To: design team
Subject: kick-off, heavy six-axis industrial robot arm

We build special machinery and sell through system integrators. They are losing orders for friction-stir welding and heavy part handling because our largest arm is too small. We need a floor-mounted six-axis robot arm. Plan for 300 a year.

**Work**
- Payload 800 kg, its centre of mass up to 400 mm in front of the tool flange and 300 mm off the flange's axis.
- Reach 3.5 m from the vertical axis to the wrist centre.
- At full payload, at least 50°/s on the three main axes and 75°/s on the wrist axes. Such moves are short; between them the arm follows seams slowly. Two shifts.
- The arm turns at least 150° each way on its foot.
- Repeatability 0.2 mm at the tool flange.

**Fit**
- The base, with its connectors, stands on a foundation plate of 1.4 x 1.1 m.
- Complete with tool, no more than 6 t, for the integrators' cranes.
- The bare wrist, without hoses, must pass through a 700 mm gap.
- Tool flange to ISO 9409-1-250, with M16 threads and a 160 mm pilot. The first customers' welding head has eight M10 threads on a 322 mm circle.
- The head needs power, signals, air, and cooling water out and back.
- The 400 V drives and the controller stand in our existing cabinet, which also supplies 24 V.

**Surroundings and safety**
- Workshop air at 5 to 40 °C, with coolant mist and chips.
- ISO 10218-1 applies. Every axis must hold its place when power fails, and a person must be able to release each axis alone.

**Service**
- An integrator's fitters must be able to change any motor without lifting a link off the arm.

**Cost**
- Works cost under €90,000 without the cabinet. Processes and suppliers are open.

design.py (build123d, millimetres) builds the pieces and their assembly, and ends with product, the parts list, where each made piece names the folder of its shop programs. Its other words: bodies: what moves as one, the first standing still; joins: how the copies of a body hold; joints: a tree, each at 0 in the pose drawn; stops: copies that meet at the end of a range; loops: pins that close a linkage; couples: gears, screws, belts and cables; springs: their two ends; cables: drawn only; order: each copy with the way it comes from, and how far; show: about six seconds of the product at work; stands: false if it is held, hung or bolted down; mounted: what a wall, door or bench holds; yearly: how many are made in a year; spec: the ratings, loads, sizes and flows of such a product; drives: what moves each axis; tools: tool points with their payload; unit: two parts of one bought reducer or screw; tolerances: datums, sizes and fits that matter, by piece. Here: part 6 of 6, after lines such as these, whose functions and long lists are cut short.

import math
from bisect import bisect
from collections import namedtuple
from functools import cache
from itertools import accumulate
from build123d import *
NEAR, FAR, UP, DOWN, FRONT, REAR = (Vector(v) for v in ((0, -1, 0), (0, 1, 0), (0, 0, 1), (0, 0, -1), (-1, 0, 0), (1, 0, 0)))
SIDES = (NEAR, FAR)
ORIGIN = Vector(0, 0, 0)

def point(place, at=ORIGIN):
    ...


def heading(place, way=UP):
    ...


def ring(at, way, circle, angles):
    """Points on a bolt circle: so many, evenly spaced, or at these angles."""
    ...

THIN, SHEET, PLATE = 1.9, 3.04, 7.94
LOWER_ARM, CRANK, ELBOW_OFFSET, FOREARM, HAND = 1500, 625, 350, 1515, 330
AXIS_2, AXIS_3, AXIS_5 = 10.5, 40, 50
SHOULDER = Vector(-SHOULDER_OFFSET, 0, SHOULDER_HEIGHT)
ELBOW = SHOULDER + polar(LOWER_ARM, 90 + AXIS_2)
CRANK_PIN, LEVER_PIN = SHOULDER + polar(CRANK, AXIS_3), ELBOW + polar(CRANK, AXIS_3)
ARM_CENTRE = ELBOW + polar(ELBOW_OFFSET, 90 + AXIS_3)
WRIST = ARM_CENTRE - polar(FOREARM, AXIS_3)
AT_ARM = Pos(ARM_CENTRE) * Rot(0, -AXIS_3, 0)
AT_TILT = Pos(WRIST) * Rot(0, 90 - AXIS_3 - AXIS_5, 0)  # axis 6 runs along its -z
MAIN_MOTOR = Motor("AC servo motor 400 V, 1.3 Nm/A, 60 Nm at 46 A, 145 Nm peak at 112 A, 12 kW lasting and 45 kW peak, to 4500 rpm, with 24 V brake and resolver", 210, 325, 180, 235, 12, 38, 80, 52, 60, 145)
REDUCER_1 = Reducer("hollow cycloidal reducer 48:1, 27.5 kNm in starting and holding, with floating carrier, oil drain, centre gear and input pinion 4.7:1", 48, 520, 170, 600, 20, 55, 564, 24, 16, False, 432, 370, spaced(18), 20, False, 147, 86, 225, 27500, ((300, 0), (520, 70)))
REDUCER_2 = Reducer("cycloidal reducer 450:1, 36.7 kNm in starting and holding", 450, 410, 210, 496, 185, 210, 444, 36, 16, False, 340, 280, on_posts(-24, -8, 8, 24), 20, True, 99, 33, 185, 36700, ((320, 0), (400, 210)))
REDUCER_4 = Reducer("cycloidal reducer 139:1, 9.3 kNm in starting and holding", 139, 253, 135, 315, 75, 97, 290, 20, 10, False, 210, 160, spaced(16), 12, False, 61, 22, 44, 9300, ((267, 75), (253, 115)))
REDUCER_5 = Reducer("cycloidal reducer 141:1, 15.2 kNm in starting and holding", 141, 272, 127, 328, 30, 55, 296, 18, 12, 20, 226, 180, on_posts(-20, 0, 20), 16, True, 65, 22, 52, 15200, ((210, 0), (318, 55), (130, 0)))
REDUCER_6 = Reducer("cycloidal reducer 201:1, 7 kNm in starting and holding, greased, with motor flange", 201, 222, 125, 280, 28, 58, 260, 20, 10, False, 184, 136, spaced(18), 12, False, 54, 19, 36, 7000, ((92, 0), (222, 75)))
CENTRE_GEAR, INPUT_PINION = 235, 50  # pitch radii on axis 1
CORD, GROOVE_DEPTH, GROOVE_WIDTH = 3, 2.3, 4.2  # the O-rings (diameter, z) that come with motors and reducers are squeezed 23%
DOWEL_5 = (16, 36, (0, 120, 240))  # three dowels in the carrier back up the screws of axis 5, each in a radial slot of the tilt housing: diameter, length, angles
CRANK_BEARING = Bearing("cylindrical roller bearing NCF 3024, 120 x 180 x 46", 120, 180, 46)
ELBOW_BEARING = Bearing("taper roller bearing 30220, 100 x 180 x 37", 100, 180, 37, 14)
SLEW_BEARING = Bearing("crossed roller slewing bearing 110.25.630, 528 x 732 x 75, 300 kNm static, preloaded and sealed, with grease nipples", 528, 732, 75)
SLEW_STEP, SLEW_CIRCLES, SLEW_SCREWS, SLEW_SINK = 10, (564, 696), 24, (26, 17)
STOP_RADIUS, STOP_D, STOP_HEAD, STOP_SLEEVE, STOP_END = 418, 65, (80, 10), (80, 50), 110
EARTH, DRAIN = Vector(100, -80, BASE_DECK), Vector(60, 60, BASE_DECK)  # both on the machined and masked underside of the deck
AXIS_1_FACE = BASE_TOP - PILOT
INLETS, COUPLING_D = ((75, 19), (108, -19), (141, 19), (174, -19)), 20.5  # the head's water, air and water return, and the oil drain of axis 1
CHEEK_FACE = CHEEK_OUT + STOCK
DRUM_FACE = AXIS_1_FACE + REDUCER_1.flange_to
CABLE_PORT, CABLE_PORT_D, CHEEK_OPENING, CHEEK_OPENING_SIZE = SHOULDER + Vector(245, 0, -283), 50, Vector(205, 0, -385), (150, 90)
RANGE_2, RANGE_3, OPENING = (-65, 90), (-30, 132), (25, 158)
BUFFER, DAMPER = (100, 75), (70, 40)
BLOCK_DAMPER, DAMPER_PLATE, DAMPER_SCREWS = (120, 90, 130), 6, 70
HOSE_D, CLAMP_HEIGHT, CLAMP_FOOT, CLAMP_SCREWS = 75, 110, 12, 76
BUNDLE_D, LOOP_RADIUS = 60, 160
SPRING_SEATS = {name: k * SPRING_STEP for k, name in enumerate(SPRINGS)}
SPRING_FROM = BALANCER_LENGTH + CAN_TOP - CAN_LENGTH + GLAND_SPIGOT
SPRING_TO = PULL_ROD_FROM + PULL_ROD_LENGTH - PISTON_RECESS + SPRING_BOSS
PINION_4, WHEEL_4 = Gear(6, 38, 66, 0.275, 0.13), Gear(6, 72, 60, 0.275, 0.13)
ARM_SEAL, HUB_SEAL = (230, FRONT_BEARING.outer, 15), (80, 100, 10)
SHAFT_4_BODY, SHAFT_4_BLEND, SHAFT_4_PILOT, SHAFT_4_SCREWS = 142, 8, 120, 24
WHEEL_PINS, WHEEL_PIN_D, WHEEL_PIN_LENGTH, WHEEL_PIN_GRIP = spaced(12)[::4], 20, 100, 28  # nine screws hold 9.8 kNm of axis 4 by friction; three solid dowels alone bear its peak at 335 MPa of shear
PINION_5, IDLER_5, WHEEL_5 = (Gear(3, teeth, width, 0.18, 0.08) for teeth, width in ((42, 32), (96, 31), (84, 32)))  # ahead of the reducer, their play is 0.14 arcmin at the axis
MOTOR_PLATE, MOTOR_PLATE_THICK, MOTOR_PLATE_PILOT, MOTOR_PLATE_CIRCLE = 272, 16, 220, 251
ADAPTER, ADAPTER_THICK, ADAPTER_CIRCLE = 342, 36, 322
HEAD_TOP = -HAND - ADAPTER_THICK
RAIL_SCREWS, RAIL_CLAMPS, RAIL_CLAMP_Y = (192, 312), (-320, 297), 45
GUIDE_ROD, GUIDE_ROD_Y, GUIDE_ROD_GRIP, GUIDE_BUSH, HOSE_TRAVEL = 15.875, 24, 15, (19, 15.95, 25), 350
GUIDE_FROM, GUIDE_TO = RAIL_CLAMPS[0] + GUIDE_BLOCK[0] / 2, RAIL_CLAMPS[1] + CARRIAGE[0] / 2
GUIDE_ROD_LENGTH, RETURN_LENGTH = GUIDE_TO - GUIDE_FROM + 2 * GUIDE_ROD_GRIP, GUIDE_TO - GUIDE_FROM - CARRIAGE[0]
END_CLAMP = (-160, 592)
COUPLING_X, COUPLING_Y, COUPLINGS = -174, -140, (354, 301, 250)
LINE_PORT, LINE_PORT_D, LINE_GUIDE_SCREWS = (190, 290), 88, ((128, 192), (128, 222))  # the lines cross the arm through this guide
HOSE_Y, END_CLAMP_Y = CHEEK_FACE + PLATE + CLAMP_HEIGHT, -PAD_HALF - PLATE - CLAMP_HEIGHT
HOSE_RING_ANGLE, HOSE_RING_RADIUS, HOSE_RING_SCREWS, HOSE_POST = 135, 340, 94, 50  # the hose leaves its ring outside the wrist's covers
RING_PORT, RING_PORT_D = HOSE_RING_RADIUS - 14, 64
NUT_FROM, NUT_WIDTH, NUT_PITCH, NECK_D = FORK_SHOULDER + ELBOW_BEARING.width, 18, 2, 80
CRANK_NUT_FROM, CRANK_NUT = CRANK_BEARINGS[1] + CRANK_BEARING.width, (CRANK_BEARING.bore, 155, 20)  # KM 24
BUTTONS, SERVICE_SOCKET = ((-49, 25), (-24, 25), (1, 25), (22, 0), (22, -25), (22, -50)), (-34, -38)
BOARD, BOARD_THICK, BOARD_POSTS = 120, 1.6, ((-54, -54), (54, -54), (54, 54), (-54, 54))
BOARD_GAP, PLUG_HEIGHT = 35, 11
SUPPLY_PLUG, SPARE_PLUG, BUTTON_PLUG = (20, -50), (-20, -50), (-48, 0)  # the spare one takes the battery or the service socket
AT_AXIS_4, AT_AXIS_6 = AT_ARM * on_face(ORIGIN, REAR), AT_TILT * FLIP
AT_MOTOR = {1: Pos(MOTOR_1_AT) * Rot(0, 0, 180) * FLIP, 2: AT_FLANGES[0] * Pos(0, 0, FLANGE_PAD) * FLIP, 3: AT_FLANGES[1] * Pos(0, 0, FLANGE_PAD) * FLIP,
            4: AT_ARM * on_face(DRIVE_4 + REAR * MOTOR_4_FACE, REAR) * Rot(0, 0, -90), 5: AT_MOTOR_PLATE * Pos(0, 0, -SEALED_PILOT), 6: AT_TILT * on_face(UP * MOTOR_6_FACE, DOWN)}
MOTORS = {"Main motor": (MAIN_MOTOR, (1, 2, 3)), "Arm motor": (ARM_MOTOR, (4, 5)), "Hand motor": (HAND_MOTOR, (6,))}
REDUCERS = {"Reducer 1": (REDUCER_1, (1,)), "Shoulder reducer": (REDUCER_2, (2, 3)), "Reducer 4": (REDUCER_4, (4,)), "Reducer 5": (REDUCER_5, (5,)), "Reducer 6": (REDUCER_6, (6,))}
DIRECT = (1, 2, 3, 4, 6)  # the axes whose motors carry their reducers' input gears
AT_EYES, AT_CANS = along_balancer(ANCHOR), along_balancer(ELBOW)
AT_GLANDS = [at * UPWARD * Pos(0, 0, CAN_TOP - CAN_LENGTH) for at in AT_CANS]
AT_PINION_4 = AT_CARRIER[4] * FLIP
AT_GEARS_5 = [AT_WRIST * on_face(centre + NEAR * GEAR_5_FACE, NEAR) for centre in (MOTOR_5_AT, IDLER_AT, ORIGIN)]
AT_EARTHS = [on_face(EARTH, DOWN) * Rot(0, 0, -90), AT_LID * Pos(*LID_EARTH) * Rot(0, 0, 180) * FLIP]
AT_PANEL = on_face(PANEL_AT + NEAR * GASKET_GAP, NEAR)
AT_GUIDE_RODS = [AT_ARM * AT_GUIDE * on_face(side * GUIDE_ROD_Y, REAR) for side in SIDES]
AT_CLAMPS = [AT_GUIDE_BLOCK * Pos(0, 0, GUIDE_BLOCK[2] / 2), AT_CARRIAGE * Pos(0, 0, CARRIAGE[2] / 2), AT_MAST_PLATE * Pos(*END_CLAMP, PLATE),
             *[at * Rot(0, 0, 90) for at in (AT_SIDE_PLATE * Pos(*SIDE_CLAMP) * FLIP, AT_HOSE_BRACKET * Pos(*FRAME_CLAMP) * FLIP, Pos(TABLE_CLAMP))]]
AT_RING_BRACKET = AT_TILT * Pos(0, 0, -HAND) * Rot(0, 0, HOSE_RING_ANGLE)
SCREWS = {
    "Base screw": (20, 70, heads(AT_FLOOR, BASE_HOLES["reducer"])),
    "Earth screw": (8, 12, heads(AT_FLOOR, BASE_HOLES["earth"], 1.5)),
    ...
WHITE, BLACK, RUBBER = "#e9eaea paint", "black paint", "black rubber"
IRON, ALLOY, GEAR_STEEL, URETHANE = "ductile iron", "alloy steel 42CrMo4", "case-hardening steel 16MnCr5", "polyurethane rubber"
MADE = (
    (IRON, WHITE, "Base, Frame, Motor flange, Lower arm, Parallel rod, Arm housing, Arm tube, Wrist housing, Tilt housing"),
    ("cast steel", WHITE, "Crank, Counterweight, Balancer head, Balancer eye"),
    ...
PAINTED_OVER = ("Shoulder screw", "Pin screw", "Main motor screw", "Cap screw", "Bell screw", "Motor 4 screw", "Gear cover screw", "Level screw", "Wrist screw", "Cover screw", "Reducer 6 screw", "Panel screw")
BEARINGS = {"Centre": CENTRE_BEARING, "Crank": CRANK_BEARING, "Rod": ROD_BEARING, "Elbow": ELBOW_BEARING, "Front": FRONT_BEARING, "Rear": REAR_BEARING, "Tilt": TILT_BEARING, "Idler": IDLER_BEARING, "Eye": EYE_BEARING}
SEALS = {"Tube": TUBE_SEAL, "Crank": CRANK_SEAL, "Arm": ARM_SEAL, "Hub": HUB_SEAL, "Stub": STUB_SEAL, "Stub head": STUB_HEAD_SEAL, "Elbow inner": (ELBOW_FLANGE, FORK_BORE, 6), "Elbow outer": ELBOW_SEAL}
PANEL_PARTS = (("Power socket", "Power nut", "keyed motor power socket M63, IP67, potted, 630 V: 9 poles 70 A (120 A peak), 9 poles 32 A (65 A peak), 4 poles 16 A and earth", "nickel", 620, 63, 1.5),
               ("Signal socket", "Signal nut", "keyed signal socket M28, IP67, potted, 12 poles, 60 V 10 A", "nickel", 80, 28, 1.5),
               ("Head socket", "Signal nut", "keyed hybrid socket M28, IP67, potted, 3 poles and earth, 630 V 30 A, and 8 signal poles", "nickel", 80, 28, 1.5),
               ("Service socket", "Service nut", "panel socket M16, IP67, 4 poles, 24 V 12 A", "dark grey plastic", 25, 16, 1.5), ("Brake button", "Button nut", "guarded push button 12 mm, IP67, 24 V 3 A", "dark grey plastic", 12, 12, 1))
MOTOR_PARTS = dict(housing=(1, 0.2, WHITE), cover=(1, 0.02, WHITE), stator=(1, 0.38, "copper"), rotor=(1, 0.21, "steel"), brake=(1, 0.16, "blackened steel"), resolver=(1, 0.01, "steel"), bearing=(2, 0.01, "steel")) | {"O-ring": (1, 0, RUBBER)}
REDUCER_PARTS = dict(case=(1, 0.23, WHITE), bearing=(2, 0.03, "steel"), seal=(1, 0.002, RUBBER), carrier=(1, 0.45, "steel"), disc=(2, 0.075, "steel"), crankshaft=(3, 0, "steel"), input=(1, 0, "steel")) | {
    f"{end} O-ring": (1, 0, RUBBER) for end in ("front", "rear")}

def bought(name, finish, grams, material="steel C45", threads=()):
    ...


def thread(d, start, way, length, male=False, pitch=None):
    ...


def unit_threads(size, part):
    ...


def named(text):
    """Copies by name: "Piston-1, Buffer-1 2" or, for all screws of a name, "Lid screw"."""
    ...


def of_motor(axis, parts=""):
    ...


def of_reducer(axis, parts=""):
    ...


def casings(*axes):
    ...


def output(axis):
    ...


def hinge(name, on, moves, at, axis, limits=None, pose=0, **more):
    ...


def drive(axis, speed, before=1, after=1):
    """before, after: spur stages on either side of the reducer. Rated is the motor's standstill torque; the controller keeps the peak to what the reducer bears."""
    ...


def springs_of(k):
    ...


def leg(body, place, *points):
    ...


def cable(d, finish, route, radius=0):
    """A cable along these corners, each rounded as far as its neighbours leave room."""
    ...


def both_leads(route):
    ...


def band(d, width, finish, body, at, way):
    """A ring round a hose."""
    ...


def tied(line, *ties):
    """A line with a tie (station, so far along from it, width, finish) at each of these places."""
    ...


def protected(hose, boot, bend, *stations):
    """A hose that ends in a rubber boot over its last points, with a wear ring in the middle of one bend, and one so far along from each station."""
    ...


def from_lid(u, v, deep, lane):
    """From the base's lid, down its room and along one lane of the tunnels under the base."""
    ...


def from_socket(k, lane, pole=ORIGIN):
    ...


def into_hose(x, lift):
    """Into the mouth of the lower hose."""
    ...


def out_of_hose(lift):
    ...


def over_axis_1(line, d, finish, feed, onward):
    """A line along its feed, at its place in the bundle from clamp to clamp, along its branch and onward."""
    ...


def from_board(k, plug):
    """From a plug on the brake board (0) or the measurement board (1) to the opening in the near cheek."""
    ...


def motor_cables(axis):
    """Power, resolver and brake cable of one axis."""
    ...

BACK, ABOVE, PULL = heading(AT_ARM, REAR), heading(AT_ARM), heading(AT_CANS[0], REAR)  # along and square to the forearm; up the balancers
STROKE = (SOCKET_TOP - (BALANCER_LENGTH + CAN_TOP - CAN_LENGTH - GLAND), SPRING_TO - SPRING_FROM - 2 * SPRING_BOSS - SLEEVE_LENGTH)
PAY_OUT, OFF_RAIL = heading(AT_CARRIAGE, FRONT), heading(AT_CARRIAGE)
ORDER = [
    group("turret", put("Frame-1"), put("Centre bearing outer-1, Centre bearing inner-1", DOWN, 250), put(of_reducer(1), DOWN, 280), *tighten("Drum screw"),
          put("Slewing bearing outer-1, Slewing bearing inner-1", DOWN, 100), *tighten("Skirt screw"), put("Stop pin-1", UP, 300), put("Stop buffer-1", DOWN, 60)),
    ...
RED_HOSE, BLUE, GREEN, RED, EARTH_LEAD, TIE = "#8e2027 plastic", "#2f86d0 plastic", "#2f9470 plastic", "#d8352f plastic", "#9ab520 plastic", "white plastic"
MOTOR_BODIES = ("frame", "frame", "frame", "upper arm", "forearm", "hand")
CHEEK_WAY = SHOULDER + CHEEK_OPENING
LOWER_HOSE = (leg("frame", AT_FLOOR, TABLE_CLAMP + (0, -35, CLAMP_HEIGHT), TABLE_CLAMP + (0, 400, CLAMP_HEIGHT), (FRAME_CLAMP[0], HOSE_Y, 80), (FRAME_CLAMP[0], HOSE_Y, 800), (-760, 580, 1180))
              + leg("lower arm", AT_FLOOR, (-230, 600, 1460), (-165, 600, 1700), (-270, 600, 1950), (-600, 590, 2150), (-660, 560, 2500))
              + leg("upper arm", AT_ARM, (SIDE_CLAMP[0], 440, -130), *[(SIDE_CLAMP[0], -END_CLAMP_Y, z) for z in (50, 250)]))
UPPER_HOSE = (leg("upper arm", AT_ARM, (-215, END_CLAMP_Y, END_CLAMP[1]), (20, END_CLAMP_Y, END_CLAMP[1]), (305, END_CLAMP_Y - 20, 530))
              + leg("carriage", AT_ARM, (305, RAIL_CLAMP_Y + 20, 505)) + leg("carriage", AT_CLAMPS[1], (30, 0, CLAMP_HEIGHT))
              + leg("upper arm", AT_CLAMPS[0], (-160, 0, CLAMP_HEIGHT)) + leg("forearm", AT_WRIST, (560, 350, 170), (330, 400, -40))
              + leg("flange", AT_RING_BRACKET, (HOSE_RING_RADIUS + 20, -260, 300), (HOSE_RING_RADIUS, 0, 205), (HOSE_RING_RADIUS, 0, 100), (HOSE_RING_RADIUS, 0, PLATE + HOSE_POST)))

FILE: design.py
WATER_LINES = ((BLUE, 16, ((60, -160, 365),), ((-560, -180, 270), (-640, -200, 520), (-450, -204, 660))),
               (GREEN, 0, ((40, -170, 300),), ((-500, -200, 215), (-580, -215, 440), (-420, -204, 592))),
               (RED, -16, ((40, -185, 255),), ((-470, -150, 200), (-540, -165, 450), (-400, -195, 560))))

# Rubber and plastic pieces and bushes are drawn as they sit, without their oversize
PRESSED = {
    "Base-1": "Cable tube-1",
    "Stop pin-1": "Stop buffer-1",
    "Cable tube-1": "Tube grommet-1, Tube clamp-1",
    "Reducer 1 input-1": "Centre bearing inner-1",
    "Frame-1": "Stop pin-1, Centre bearing outer-1, Tube seal-1, Balancer pin-1 2, Grommet-1 2, Cheek liner-1 2",
    "Lower arm-1": "Crank seal-1, Arm plug-1, Crank bearing outer-1 2, Elbow bearing outer-1 2, Elbow inner seal-1 2, Elbow cap-1 2, Port liner-1",
    "Crank-1": "Crank shaft-1, Crank pin-1",
    "Crank shaft-1": "Crank bearing inner-1 2",
    "Parallel rod-1": "Rod bearing outer-1 2 3 4",
    "Crank pin-1": "Rod bearing inner-1 2",
    "Lever pin-1": "Rod bearing inner-3 4",
    "Arm housing-1": "Lever pin-1, Front bearing outer-1, Rear bearing outer-1, Arm seal-1, Dowel bush-1 2",
    "Arm tube-1": "Front bearing inner-1",
    "Arm shaft-1": "Rear bearing inner-1, Wheel pin-1 2 3",
    "Wheel hub-1": "Wheel pin-1 2 3",
    "Wheel 4-1": "Wheel pin-1 2 3",
    "Gear cover-1": "Hub seal-1",
    "Wrist housing-1": "Idler pin-1, Tilt bearing outer-1, Stub seal-1, Stub head seal-1",
    "Reducer 5 carrier-1": "Carrier cap-1, Tilt pin-1 2 3",
    "Idler pin-1": "Idler bearing inner-1",
    "Idler 5-1": "Idler bearing outer-1",
    "Tilt stub-1": "Tilt bearing inner-1",
    "Rail-1": "Rail plug-1 2",
    "Ring bracket-1": "Ring grommet-1",
    "Line guide-1": "Line grommet-1",
    "Carriage-1": "Guide bush-1 2 3 4",
    **{outer: inner for k in (1, 2) for outer, inner in ((f"Elbow shaft-{k}", f"Elbow bearing inner-{k}"), (f"Gland-{k}", f"Rod bush-{k}"), (f"Elbow cap-{k}", f"Elbow outer seal-{k}"),
                                                         (f"Piston-{k}", f"Guide ring-{k}"), (f"Balancer eye-{k}", f"Eye bearing outer-{k}"), (f"Balancer head-{k}", f"Eye bearing outer-{k + 2}"))}}

product = {
    "name": "Six-axis industrial robot, 800 kg, 3.5 m reach",
    "yearly": 300,
    "pieces": {
        **{name: {"folder": name.lower().replace(" ", "_"), "material": material, "finish": finish} for material, finish, names in MADE for name in names.split(", ")},
        "Crank shaft": {"folder": "crank_shaft", "material": ALLOY, "finish": "steel", "threads": [thread(CRANK_BEARING.bore, UP * (CRANK_NUT_FROM - 2), UP, CRANK_NUT[2] + 5, True, NUT_PITCH)]},
        "Elbow shaft": {"folder": "elbow_shaft", "material": ALLOY, "finish": WHITE, "threads": [thread(ELBOW_BEARING.bore, UP * (NUT_FROM - 2), UP, NUT_WIDTH + 3, True, NUT_PITCH)]},
        **{f"{name} {part}": bought(size.name, finish, 1000 * size.kg * share, "rubber NBR" if finish == RUBBER else "steel C45", unit_threads(size, part))
           for units, table in ((MOTORS, MOTOR_PARTS), (REDUCERS, REDUCER_PARTS)) for name, (size, _) in units.items() for part, (_, share, finish) in table.items()},
        "Reducer 1 pinion": bought(REDUCER_1.name, "steel", 2200),
        "Reducer 5 inner O-ring": bought(REDUCER_5.name, RUBBER, 0, "rubber NBR"),
        "Main motor sockets": bought(MAIN_MOTOR.name, WHITE, 400),
        "Slewing bearing outer": bought(SLEW_BEARING.name, "blackened steel", 0, ALLOY),
        "Slewing bearing inner": bought(SLEW_BEARING.name, "blackened steel", 0, ALLOY, [thread(16, p, UP, 32) for p in ring(ORIGIN, UP, SLEW_CIRCLES[0], SLEW_SCREWS)]),
        **{f"{name} bearing {part}": bought(size.name, "ground steel", share * (size.outer ** 2 - size.bore ** 2) * size.width, "bearing steel 100Cr6") for name, size in BEARINGS.items() for part, share in (("outer", 0.0017), ("inner", 0.003))},
        **{f"{name} seal": bought("rotary shaft seal {} x {} x {}, NBR".format(*size) + ", turned to size" * (name == "Elbow inner"), RUBBER, 0.0012 * (size[1] ** 2 - size[0] ** 2) * size[2], "rubber NBR") for name, size in SEALS.items()},
        **{name: {"bought": f"ISO4762 M{d}x{length}", "finish": "#d5d7d8 paint" if name in PAINTED_OVER else "zinc steel"} for name, (d, length, _) in SCREWS.items()},
        "Eye stud": bought("stud DIN 976 M20x70, grade 12.9", "blackened steel", 0, ALLOY, [thread(20, ORIGIN, DOWN, 70, True)]),
        "Mesh screw": {"bought": "ISO4026 M10x20"},
        "Jack plug": {"bought": "ISO4026 M12x12"},
        "Earth nut": {"bought": "ISO4032 M8"},
        "Idler washer": bought("washer ISO 7093 8.4 x 24 x 2", "blackened steel", 0),
        "Dowel bush": bought("dowel bush 12 x 9 x 14", "blackened steel", 0),
        **{f"{name} O-ring": bought(f"O-ring ISO 3601 {spigot} x {CORD}, NBR", RUBBER, 0, "rubber NBR") for name, spigot in (("Hub", HUB_SEAL[0]), ("Shaft", SHAFT_4_PILOT), ("Plate", MOTOR_PLATE_PILOT))},
        "Grease nipple": bought("grease nipple DIN 71412 A M8", "zinc steel", 0, threads=[thread(8, ORIGIN, DOWN, 6, True)]),
        "Drain elbow": bought("swivel hose elbow M16x1.5, with sealing ring", "brass", 0, "brass C360", [thread(16, ORIGIN, DOWN, 12, True, 1.5)]),
        "Oil plug": bought("screw plug DIN908 M16x1.5, steel, hexagon socket 8", "blackened steel", 22, "mild steel S235", [thread(16, DOWN * 2.25, DOWN, 9.75, True, 1.5)]),
        "Drain coupling": bought("self-closing oil drain coupling M16x1.5, with dust cap", "black plastic", 70, "brass C360", [thread(16, DOWN * 2.25, DOWN, 9.75, True, 1.5)]),
        "Plug washer": bought("sealing ring DIN 7603 A 16 x 20 x 1.5, copper", "copper", 0, "copper"),
        "Lock nut": bought("shaft lock nut KM 20, M100x2", "steel", 700, threads=[thread(ELBOW_BEARING.bore, ORIGIN, UP, NUT_WIDTH, pitch=NUT_PITCH)]),
        "Crank nut": bought("shaft lock nut KM 24, M120x2", "steel", 1050, threads=[thread(CRANK_BEARING.bore, ORIGIN, UP, CRANK_NUT[2], pitch=NUT_PITCH)]),
        "Shim": bought("shim rings DIN 988 140 x 170, a pack of 1.5 to 2.5", "steel", 0),
        **{name: bought("hardened dowel pin ISO 8734 {} m6 x {}".format(*size), "ground steel", 0, "bearing steel 100Cr6") for name, size in (("Wheel pin", (WHEEL_PIN_D, WHEEL_PIN_LENGTH)), ("Tilt pin", DOWEL_5))},
        "Gear washer": bought("shaft end washer 9 x 44 x 4", "blackened steel", 45),
        "Rod bush": bought("self-lubricating bronze bush with graphite plugs, 50.8 x 60 x 40", "bronze", 280, "phosphor bronze"),
        "Guide bush": bought("dry-running plain bush 5/8 x 3/4 x 1 inch", "black plastic", 0, "acetal (POM)"),
        "Carrier cap": bought("end cap VK 45 x 7, rubber-coated steel", RUBBER, 15, "rubber NBR"),
        "Arm plug": bought("oval blanking plug 70 x 40", RUBBER, 35, "rubber NBR"),
        "Grommet": bought(f"membrane cable entry for a {CABLE_PORT_D} mm hole, IP67", RUBBER, 25, "rubber NBR"),

        "Ring grommet": bought(f"open grommet for a {RING_PORT_D} mm hole", RUBBER, 16, "rubber NBR"),
        "Line grommet": bought(f"open grommet for an {LINE_PORT_D} mm hole", RUBBER, 18, "rubber NBR"),
        "Tube grommet": bought("edge bush with a rounded mouth for a 108 mm bore", "black plastic", 0, "acetal (POM)"),
        "Tube clamp": bought(f"split press seal for a 108 mm bore and a {BUNDLE_D} mm bundle, NBR between steel plates", RUBBER, 570, "rubber NBR"),
        **{f"Loop clamp {part}": bought(f"pipe clamp DIN 3015-1 size 7, aluminium, with rubber liner for {BUNDLE_D} mm", *how)
           for parts, how in ((("foot", "cap"), ("aluminium", 0, "aluminium 6061-T6")), (("liner",), (RUBBER, 0, "rubber NBR"))) for part in parts},
        "Port liner": bought("rubber edge guard 44 x 4, cut to length", RUBBER, 0, "rubber NBR"),
        "Cheek liner": bought("oval membrane cable entry {} x {}, IP67".format(*CHEEK_OPENING_SIZE), RUBBER, 0, "rubber NBR"),
        "Harness clip": bought("rubber-lined pipe clip 44, on an M8 stud", "zinc steel", 70, "steel DC01", [thread(8, UP * 3, DOWN, 14, True)]),
        "Earth lug": bought("ring terminal M8, 10 mm2", "nickel", 0, "copper"),
        **{name: bought("solid polyurethane buffer {} x {}, 92 Shore A, {}, M16 stud".format(*size, rating), "white rubber", grams, URETHANE, [thread(16, ORIGIN, DOWN, 26, True)])
           for name, size, rating, grams in (("Buffer", BUFFER, "130 kN and 1.5 kJ", 1050), ("Damper", DAMPER, "80 kN and 0.5 kJ", 380))},
        "Block damper": bought("solid polyurethane block buffer {} x {} x {} on a steel plate, 92 Shore A, 170 kN and 3.4 kJ".format(*BLOCK_DAMPER), "white rubber", 2050, URETHANE),
        "Stop buffer": bought("polyurethane sleeve {} x {} for a {} pin, bore 3 % under, 92 Shore A".format(*STOP_SLEEVE, STOP_D), RUBBER, 0, URETHANE),
        **{name: bought(text, finish, grams, "brass C360", [thread(d, DOWN * SHEET, DOWN, 10, True, pitch)]) for name, _, text, finish, grams, d, pitch in PANEL_PARTS},
        **{nut: bought(f"panel nut M{d}x{pitch}", "nickel", 0, "brass C360", [thread(d, ORIGIN, DOWN, 3, pitch=pitch)]) for _, nut, *_, d, pitch in PANEL_PARTS},
        "Battery": bought("lithium thionyl chloride battery pack 3.6 V 2.6 Ah, with fuse, lead and adhesive pad", "blue plastic", 25, "PVC"),
        "Board post": bought("hexagon standoff M4 x 35, female", "brass", 10, "brass C360", [thread(4, ORIGIN, UP, 14), thread(4, UP * BOARD_GAP, DOWN, 14)]),
        "Board stud": bought("hexagon standoff M4 x 35, male and female", "brass", 12, "brass C360", [thread(4, ORIGIN, DOWN, 8, True), thread(4, UP * BOARD_GAP, DOWN, 14)]),
        "Ring post": bought("hexagon standoff M6 x 50, female", "zinc steel", 50, threads=[thread(6, ORIGIN, UP, 14), thread(6, UP * HOSE_POST, DOWN, 14)]),
        "Hose clamp": bought("split holder with gripping rib for corrugated hose NW 70, on a foot", "aluminium", 950, "aluminium 6061-T6"),
        **{name: bought("split holder with sliding trumpet for corrugated hose NW 70, on a foot", *how)
           for name, how in (("Hose guide", ("aluminium", 700, "aluminium 6061-T6")), ("Hose guide liner", ("black plastic", 0, "acetal (POM)")))},
        "Rail plug": bought("ribbed end plug for box tube 7 x 2 inch", "black plastic", 110, "HDPE"),
        "Coupling": bought("self-closing bulkhead hose coupling M20x1.5, with sealing ring", "brass", 260, "brass C360", [thread(20, UP * SHEET, UP, 14, True, 1.5)]),
        "Coupling nut": bought("bulkhead nut M20x1.5", "brass", 40, "brass C360", [thread(20, ORIGIN, DOWN, 10, pitch=1.5)]),
        **{f"Head {part}": bought("friction stir welding head with force sensor", finish, 1000 * kg, threads=threads) for part, finish, kg, threads in (
            ("mount", BLACK, 70, [thread(10, p, DOWN, 24) for p in ring(UP * HEAD_TOP, UP, ADAPTER_CIRCLE, 8)]), ("motor", "#6f7c8a paint", 75, ()), ("nose", "steel", 8, ()), ("tool", "blackened steel", 3, ()))}},
    "bodies": {
        "base": named("Base-1, Cable tube-1, Base lid-1, Power socket-1, Power nut-1, Signal socket-1, Head socket-1, Signal nut-1 2, Coupling-4 5 6 7, Coupling nut-4 5 6 7, "
                      "Slewing bearing inner-1, Drain elbow-1, Base lid gasket-1, Tube grommet-1, Tube clamp-1, Earth lug-1 2, Earth nut-1, Earth screw, Lid earth screw, Base screw, Pedestal screw, Lid screw") + output(1),
        "frame": named("Frame-1, Centre bearing outer-1, Tube seal-1, Motor flange-1 2, Oil plug-1 2 7, Drain coupling-1 2, Plug washer-1 2 7 10 11, Harness clip-1, Balancer pin-1 2, Eye bearing inner-1 2, Balancer cap-1 2 5 6, Cap screw-1 2 5 6, Grommet-1 2, Cheek liner-1 2, Panel-1, "
                       "Brake button-1 2 3 4 5 6, Button nut-1 2 3 4 5 6, Service socket-1, Service nut-1, Battery-1, Board post-1 2 3 4, Board stud-1 2 3 4, Brake board-1, Measurement board-1, Hose bracket-1, "
                       "Slewing bearing outer-1, Main motor sockets-1, Stop pin-1, Stop buffer-1, Buffer-1 2 3 4 5 6, Block damper-1, Damper screw-1 2, Panel gasket-1, Hose clamp-4 5, Clamp screw-7 8 9 10, "
                       "Guide riser-1, Hose guide-2, Hose guide liner-2, Loop clamp foot-1, Loop clamp cap-1, Loop clamp liner-1, Riser screw, Loop clamp screw, "
                       "Skirt screw, Drum screw, Main motor screw, Shoulder screw, Panel screw, Board screw, Bracket screw") + casings(1, 2, 3),
        "lower arm": named("Lower arm-1, Elbow outer seal-1 2, Grease nipple-1 2, Damper-1 2, Block damper-2, Damper screw-3 4, Vent screw-1 2, Arm drive screw, " + PRESSED["Lower arm-1"]) + output(2),
        "crank": named("Crank-1, Crank shaft-1, Crank spacer-1, Crank bearing inner-1 2, Crank nut-1, Counterweight-1, Crank pin-1, Pin screw-1 2 3, Rod bearing inner-1 2, Crank drive screw, Weight screw") + output(3),
        "rod": named("Parallel rod-1, Rod bearing outer-1 2 3 4, Thrust washer-1 2 3 4"),
        "upper arm": named("Arm housing-1, Elbow shaft-1 2, Elbow bearing inner-1 2, Lock nut-1 2, Eye bearing inner-3 4, Balancer cap-3 4, Cap screw-3 4, Pin screw-4 5 6, Rod bearing inner-3 4, Motor bell-1, Mesh screw-1, "
                           "Gear cover-1, Hub seal-1, Oil plug-5 6 8 9, Plug washer-5 6 8 9, Level screw, Harness clip-2, Mast plate-1, Side plate-1, Rail-1, Rail plug-1 2, Hose guide-1, Hose guide liner-1, Hose clamp-2 3, Clamp screw-3 4 5 6, Coupling bracket-1, Coupling-1 2 3, Coupling nut-1 2 3, "
                           "Line guide-1, Line grommet-1, Guide block-1, End block-1, Guide rod-1 2, Return spring-1 2, Block screw, End screw, Stop screw, "
                           "Elbow screw, Bell screw, Motor 4 screw, Gear cover screw, Rail screw, Foot screw, Angle screw, " + PRESSED["Arm housing-1"]) + casings(4),
        "carriage": named("Carriage-1, Guide bush-1 2 3 4, Hose clamp-1, Clamp screw-1 2"),
        "forearm": named("Arm tube-1, Arm shaft-1, Front bearing inner-1, Rear bearing inner-1, Wheel hub-1, Wheel 4-1, Hatch-1, Hatch gasket-1, Wrist housing-1, Wrist cover-1, Cable cover-1, Oil plug-3 4, Plug washer-3 4, Harness clip-3, Shim-1, Motor plate-1, "
                         "Wheel pin-1 2 3, Hub O-ring-1, Shaft O-ring-1, Plate O-ring-1, Cable cover gasket-1, "
                         "Idler bearing inner-1, Gear washer-2, Gear screw-2, Shaft screw, Wheel screw, Wrist screw, Hatch screw, Reducer 5 screw, Blanking screw, Motor plate screw, Motor 5 screw, Cover screw, " + PRESSED["Wrist housing-1"]) + casings(5),
        "hand": named("Tilt housing-1, Carrier cap-1, Tilt pin-1 2 3, Tilt lid-1, Tilt lid gasket-1, Tilt stub-1, Tilt bearing inner-1, Grease nipple-3, Vent screw-3, Reducer 5 inner O-ring-1, "
                      "Tilt drive screw, Stub screw, Reducer 6 screw, Motor 6 screw, Tilt lid screw") + output(5) + casings(6),
        "flange": named("Tool flange-1, Adapter-1, Head mount-1, Head motor-1, Head nose-1, Head tool-1, Ring bracket-1, Ring grommet-1, Ring post-1 2, Hose ring-1 2, Flange screw, Adapter screw, Head screw, Post screw, Ring clamp screw, Ring screw") + output(6),
        "centre gear": of_reducer(1, "input") + named("Centre bearing inner-1"),
        "rotor 1": of_motor(1, "rotor") + named("Reducer 1 pinion-1, Draw screw-1"),
        **{f"rotor {axis}": of_motor(axis, "rotor") + of_reducer(axis, "input") + [f"Draw screw-{k}"] for k, axis in enumerate(DIRECT[1:], 2)},
        "pinion 4": named("Pinion 4-1, Pinion screw") + output(4),
        "wheel 5": named("Wheel 5-1, Gear washer-3, Gear screw-3") + of_reducer(5, "input"),
        "idler 5": named("Idler 5-1, Idler bearing outer-1, Idler washer-1 2 3, Idler screw"),
        "rotor 5": of_motor(5, "rotor") + named("Pinion 5-1, Gear washer-1, Gear screw-1"),
        **{f"pull rod {k}": named(f"Balancer eye-{k}, Eye bearing outer-{k}, Eye stud-{k}, Pull rod-{k}, Piston-{k}, Piston screw-{k}, Guide ring-{k}, Stop sleeve-{k}") for k in (1, 2)},
        **{f"cylinder {k}": named(f"Balancer head-{k}, Eye bearing outer-{k + 2}, Balancer tube-{k}, Gland-{k}, Rod bush-{k}, Jack plug-{2 * k - 1} {2 * k}") + springs_of(k) for k in (1, 2)}},
    "joins": [*[[copy, host, "press"] for host, copies in PRESSED.items() for copy in named(copies)], ["Battery-1", "Panel-1", "glue"],
              *[[f"{a}-{k}", f"{b}-{k}", "weld"] for k in (1, 2) for a, b in (("Balancer head", "Balancer tube"), ("Gland", "Balancer tube"), ("Stop sleeve", "Piston"))]],
    # The wheel hub is screwed to the arm shaft, and then to the hardened wheel; their dowel seats are reamed and ground through its holes, and the three stay a set
    "tolerances": {"together": [["Arm shaft", "Wheel hub"], ["Wheel 4", "Wheel hub"]]},
    "joints": [
        hinge("axis 1", "base", "frame", UP * AXIS_1_FACE, UP, (-170, 170)),
        # The controller keeps the parallelogram open between 25 and 158 degrees, so each shoulder axis reaches its ends only as the other follows;
        hinge("axis 2", "frame", "lower arm", SHOULDER, NEAR, RANGE_2, AXIS_2, after={"axis 3": 12.5 - AXIS_3}),
        hinge("axis 3", "frame", "crank", SHOULDER, NEAR, RANGE_3, AXIS_3, after={"axis 2": 51 - AXIS_2}),
        hinge("elbow", "lower arm", "upper arm", ELBOW, NEAR),
        hinge("rod pivot", "crank", "rod", CRANK_PIN, NEAR),
        # With the hose package on, the controller interlocks the wrist: past 60 degrees of axis 5 it keeps the hose ring on the half turn
        # that faces away from the forearm, and it holds the sum of axes 4 and 6 within 180 degrees, which the slack and the carriage pay out.
        hinge("axis 4", "upper arm", "forearm", ARM_CENTRE, -BACK, (-300, 300)),
        hinge("axis 5", "forearm", "hand", WRIST, NEAR, (-130, 130), AXIS_5),
        hinge("axis 6", "hand", "flange", point(AT_TILT, DOWN * HAND), heading(AT_AXIS_6), (-360, 360)),
        hinge("centre gear", "frame", "centre gear", UP * DRUM_FACE, UP),
        hinge("pinion 4", "upper arm", "pinion 4", point(AT_PINION_4), -BACK),
        hinge("wheel 5", "forearm", "wheel 5", point(AT_GEARS_5[2]), NEAR),
        hinge("idler 5", "forearm", "idler 5", point(AT_GEARS_5[1]), NEAR),
        *[hinge(f"rotor {axis}", on, f"rotor {axis}", point(AT_MOTOR[axis]), heading(AT_MOTOR[axis])) for axis, on in enumerate(MOTOR_BODIES, 1)],
        *[hinge(f"balancer pivot {k}", "frame", f"pull rod {k}", point(at), NEAR) for k, at in enumerate(AT_EYES, 1)],
        *[{"name": f"balancer stroke {k}", "type": "slide", "on": f"pull rod {k}", "moves": f"cylinder {k}", "at": point(at), "axis": PULL, "range": STROKE} for k, at in enumerate(AT_GLANDS, 1)],
        {"name": "hose slide", "type": "slide", "on": "upper arm", "moves": "carriage", "at": point(AT_GUIDE_RODS[0], UP * RAIL_CLAMPS[1]), "axis": PAY_OUT, "range": (0, HOSE_TRAVEL)}],
    "stops": [*[{"joint": f"balancer stroke {k}", "at": at, "between": [f"Gland-{k}", f"{name}-{k}"]} for k in (1, 2) for at, name in zip(STROKE, ("Balancer eye", "Stop sleeve"))],
              *[{"joint": "hose slide", "at": at, "between": ["Carriage-1", stop]} for at, stop in ((0, "End block-1"), (HOSE_TRAVEL, "Stop screw-1"))]],
    "loops": [{"between": ["rod", "upper arm"], "at": LEVER_PIN, "axis": NEAR}, *[{"between": [f"cylinder {k}", "upper arm"], "at": point(at), "axis": NEAR} for k, at in enumerate(AT_CANS, 1)]],
    "couples": [
        {"follows": "centre gear", "drive": "axis 1", "ratio": -REDUCER_1.ratio, "between": of_reducer(1, "input") + of_reducer(1, "case"), "unit": True},
        {"follows": "rotor 1", "drive": "centre gear", "ratio": CENTRE_GEAR / INPUT_PINION, "between": ["Reducer 1 pinion-1", *of_reducer(1, "input")], "unit": True},
        *[{"follows": follows, "drive": joint, "ratio": ratio, "between": of_reducer(axis, "input") + of_reducer(axis, "carrier"), "unit": True} for axis, follows, joint, ratio in (
            (2, "rotor 2", "axis 2", REDUCER_2.ratio), (3, "rotor 3", "axis 3", -REDUCER_2.ratio), (4, "rotor 4", "pinion 4", -REDUCER_4.ratio), (5, "wheel 5", "axis 5", REDUCER_5.ratio), (6, "rotor 6", "axis 6", REDUCER_6.ratio))],
        {"follows": "pinion 4", "drive": "axis 4", "ratio": -WHEEL_4.teeth / PINION_4.teeth, "between": ["Pinion 4-1", "Wheel 4-1"]},
        {"follows": "idler 5", "drive": "wheel 5", "ratio": -WHEEL_5.teeth / IDLER_5.teeth, "between": ["Idler 5-1", "Wheel 5-1"]},
        {"follows": "rotor 5", "drive": "idler 5", "ratio": -IDLER_5.teeth / PINION_5.teeth, "between": ["Pinion 5-1", "Idler 5-1"]}],
    "springs": [*[{"copy": copy, "from": [f"cylinder {k}", point(at, REAR * (SPRING_FROM + seat))], "to": [f"pull rod {k}", point(at, REAR * (SPRING_TO - seat))]}
                  for k, at in enumerate(AT_EYES, 1) for copy, seat in zip(springs_of(k), SPRING_SEATS.values())],
                *[{"copy": f"Return spring-{k}", "from": ["upper arm", point(at, UP * GUIDE_FROM)], "to": ["carriage", point(at, UP * (GUIDE_FROM + RETURN_LENGTH))]} for k, at in enumerate(AT_GUIDE_RODS, 1)]],
    "drives": [drive(1, 75, CENTRE_GEAR / INPUT_PINION), drive(2, 60), drive(3, 60), drive(4, 85, after=WHEEL_4.teeth / PINION_4.teeth), drive(5, 85, WHEEL_5.teeth / PINION_5.teeth), drive(6, 115)],
    "tools": [{"on": "Tool flange-1", "at": point(AT_TILT, DOWN * HAND), "payload_kg": 800}],
    # The controller stands in a cabinet of its own; its stop circuit cuts the drives and the brakes' 24 V, so that all six brakes close.
    # Rails: 400 V three-phase from six drives, by the power socket: 46 A and 112 A peak for axes 1 to 3 (4G10), 26 A and 62 A for 4 and 5 (4G4), 15 A and 38 A for 6 (4G2.5);
    # 24 V 9 A for the brakes, by the power socket to the brake board, and 24 V fused for one brake at a time, to its release buttons (or by the service socket);
    # 24 V 0.5 A and the serial link, by the signal socket to the measurement board, which excites the resolvers;
    # 3.6 V from the battery keeps the revolution counters. Each motor has a power cable from the base, a resolver and thermistor cable to its plug on the measurement board,
    # and a 1.5 A brake cable to its plug on the brake board, where its release button is wired. The power socket's earth goes to a screw in the base, to one in the lid
    # and, in each power cable, to each motor. The head socket (400 V 30 A) and three couplings serve the head, through the hose package. Hoses are drawn as cables, without their bores
    # The twelve lines that cross axis 1 are robot cables and hoses for 180 degrees of twist a metre, in bends of 7.5 diameters. Each is free for 950 or more between
    # the tube clamp and the loop clamp: the loop goes round with the frame, but turns in its guide. Their loose braided sleeve is not drawn
    "cables": [
        *[c for axis in range(1, 7) for c in motor_cables(axis)],
        *[over_axis_1(line, d, RUBBER, from_socket(k, 9 * k - 24), leg("frame", Pos(CHEEK_WAY + Vector(-30, 0, 60 * k - 30)), NEAR * 230, NEAR * 325) + from_board(k, SUPPLY_PLUG)[::-1])
          for k, (line, d) in enumerate((("24 V", 5), ("signal", 7)))],
        *[lead for k, ((u, v), deep, plug) in enumerate([*[(at, 20, BUTTON_PLUG) for at in BUTTONS], (SERVICE_SOCKET, 16, SPARE_PLUG)])
          for lead in both_leads(leg("frame", AT_PANEL, (u, v, SHEET - deep), (u, v, -27), (-63, 3 * k - 9, -27), (-63, 3 * k - 9, -58), (plug[0], 3 * k * (k < 6) - plug[1] - 7 * (k < 6), -58), (plug[0], 3 * k * (k < 6) - plug[1] - 7 * (k < 6), -BOARD_GAP - PLUG_HEIGHT)))],
        *both_leads(leg("frame", AT_PANEL, *[(SPARE_PLUG[0], v, z) for v, z in ((48, -16), (48, -26), (63, -26), (63, -94), (50, -94), (50, -2 * BOARD_GAP - BOARD_THICK - PLUG_HEIGHT))])),
        cable(6, EARTH_LEAD, from_socket(0, -45, Vector(0, 26)) + leg("base", AT_EARTHS[0], (50, 110, 82), (54, 0, 40), (54, 0, 4.5), (24, 0, 4.5))),
        cable(6, EARTH_LEAD, from_socket(0, 0, Vector(0, -26))[:2] + leg("base", AT_EARTHS[1], (50, 0, 52), (50, 0, 4.5), (24, 0, 4.5))),
        over_axis_1("head", 14, RUBBER, from_socket(2, 2), into_hose(0, -18)),
        *[over_axis_1(finish, 16, finish, from_lid(u, v, 48, 0.7 * u), into_hose(1.2 * lift, 6)) for (u, v), (finish, lift, _, _) in zip(INLETS, WATER_LINES)],
        cable(16, RUBBER, from_lid(*INLETS[3], 48, 0.7 * INLETS[3][0]) + leg("base", Pos(DRAIN), (130, 40, -82), (72, 0, -17), (36, 0, -17))),
        cable(HOSE_D, RED_HOSE, LOWER_HOSE, 230),
        *protected(cable(HOSE_D, RED_HOSE, UPPER_HOSE, 230), 6, 9, (0, 16), (9, 34)),
        band(HOSE_D + 4, 8, TIE, "upper arm", point(AT_CLAMPS[0], (275, 0, CLAMP_HEIGHT)), PAY_OUT),
        *[band(44, 90, RUBBER, "frame", CABLE_PORT + side * (CHEEK_FACE + 55), side) for side in SIDES],  # sleeves on the cables of motors 2 and 3
        *[line for z, (finish, lift, behind, loop) in zip(COUPLINGS, WATER_LINES) for line in (
            *tied(cable(20, finish, out_of_hose(lift) + leg("upper arm", AT_ARM, (205, -190, LINE_PORT[1] + lift), *behind, (-70, COUPLING_Y, z), (COUPLING_X + 48, COUPLING_Y, z))),
                  (8, 4, 10, TIE), (11, -20, 10, TIE)),
            *tied(cable(20, finish, leg("upper arm", AT_ARM, (COUPLING_X - 45, COUPLING_Y, z), (-270, COUPLING_Y, z), *loop, (-280, END_CLAMP_Y, END_CLAMP[1] + lift), (-215, END_CLAMP_Y, END_CLAMP[1] + lift)), 200),
                  (2, 10, 10, TIE), (3, 0, 20, RUBBER)))],
        *[cable(11, RUBBER, out_of_hose(lift) + leg("upper arm", AT_ARM, (185, -150, LINE_PORT[1] + lift), (-100, -175, 275 + lift), (-440 - lift, -170, 270), (-500 - 2 * lift, -180, 420), (-380, -185, 600 + lift), (-215, END_CLAMP_Y + 18, END_CLAMP[1] + lift)), 120) for lift in (-8, 8)],
        *[line for d, finish, x, y in ((16, RED, -14, 17), (16, BLUE, -2, 0), (12, GREEN, -26, 0), (14, RUBBER, -14, -17))
          for line in tied(cable(d, finish, leg("flange", AT_RING_BRACKET, (HOSE_RING_RADIUS + x, y, 70), (HOSE_RING_RADIUS + x, y, -122 - x), (127, y, -122 - x)), 3.5 * d), (-1, -14, 28, "steel"))]],
    "order": ORDER,
    "show": [{"move": {"axis 2": 10, "axis 3": 2, "axis 5": -2}, "seconds": 1},
             {"move": {"axis 2": 26, "axis 3": -8, "axis 5": 8, "axis 6": 45, "hose slide": 120}, "seconds": 1.5},
             {"move": {"axis 1": 60, "axis 2": -15, "axis 3": -35, "axis 4": 70, "axis 5": -90, "axis 6": -90, "hose slide": 200}, "seconds": 2},
             {"move": {"axis 1": -35, "axis 2": 20, "axis 3": -25, "axis 4": -25, "axis 5": 22, "axis 6": 30, "hose slide": 80}, "seconds": 2},
             {"move": {f"axis {k}": 0 for k in range(1, 7)} | {"hose slide": 0}, "seconds": 1.2}],
    "spec": {"grams": 4750000,
             "loads": [{"on": "Tool flange-1", "newtons": 7850, "way": DOWN, "at": point(AT_TILT, DOWN * HAND)}]},
    "stands": False,
    "mounted": ["Base-1"]}
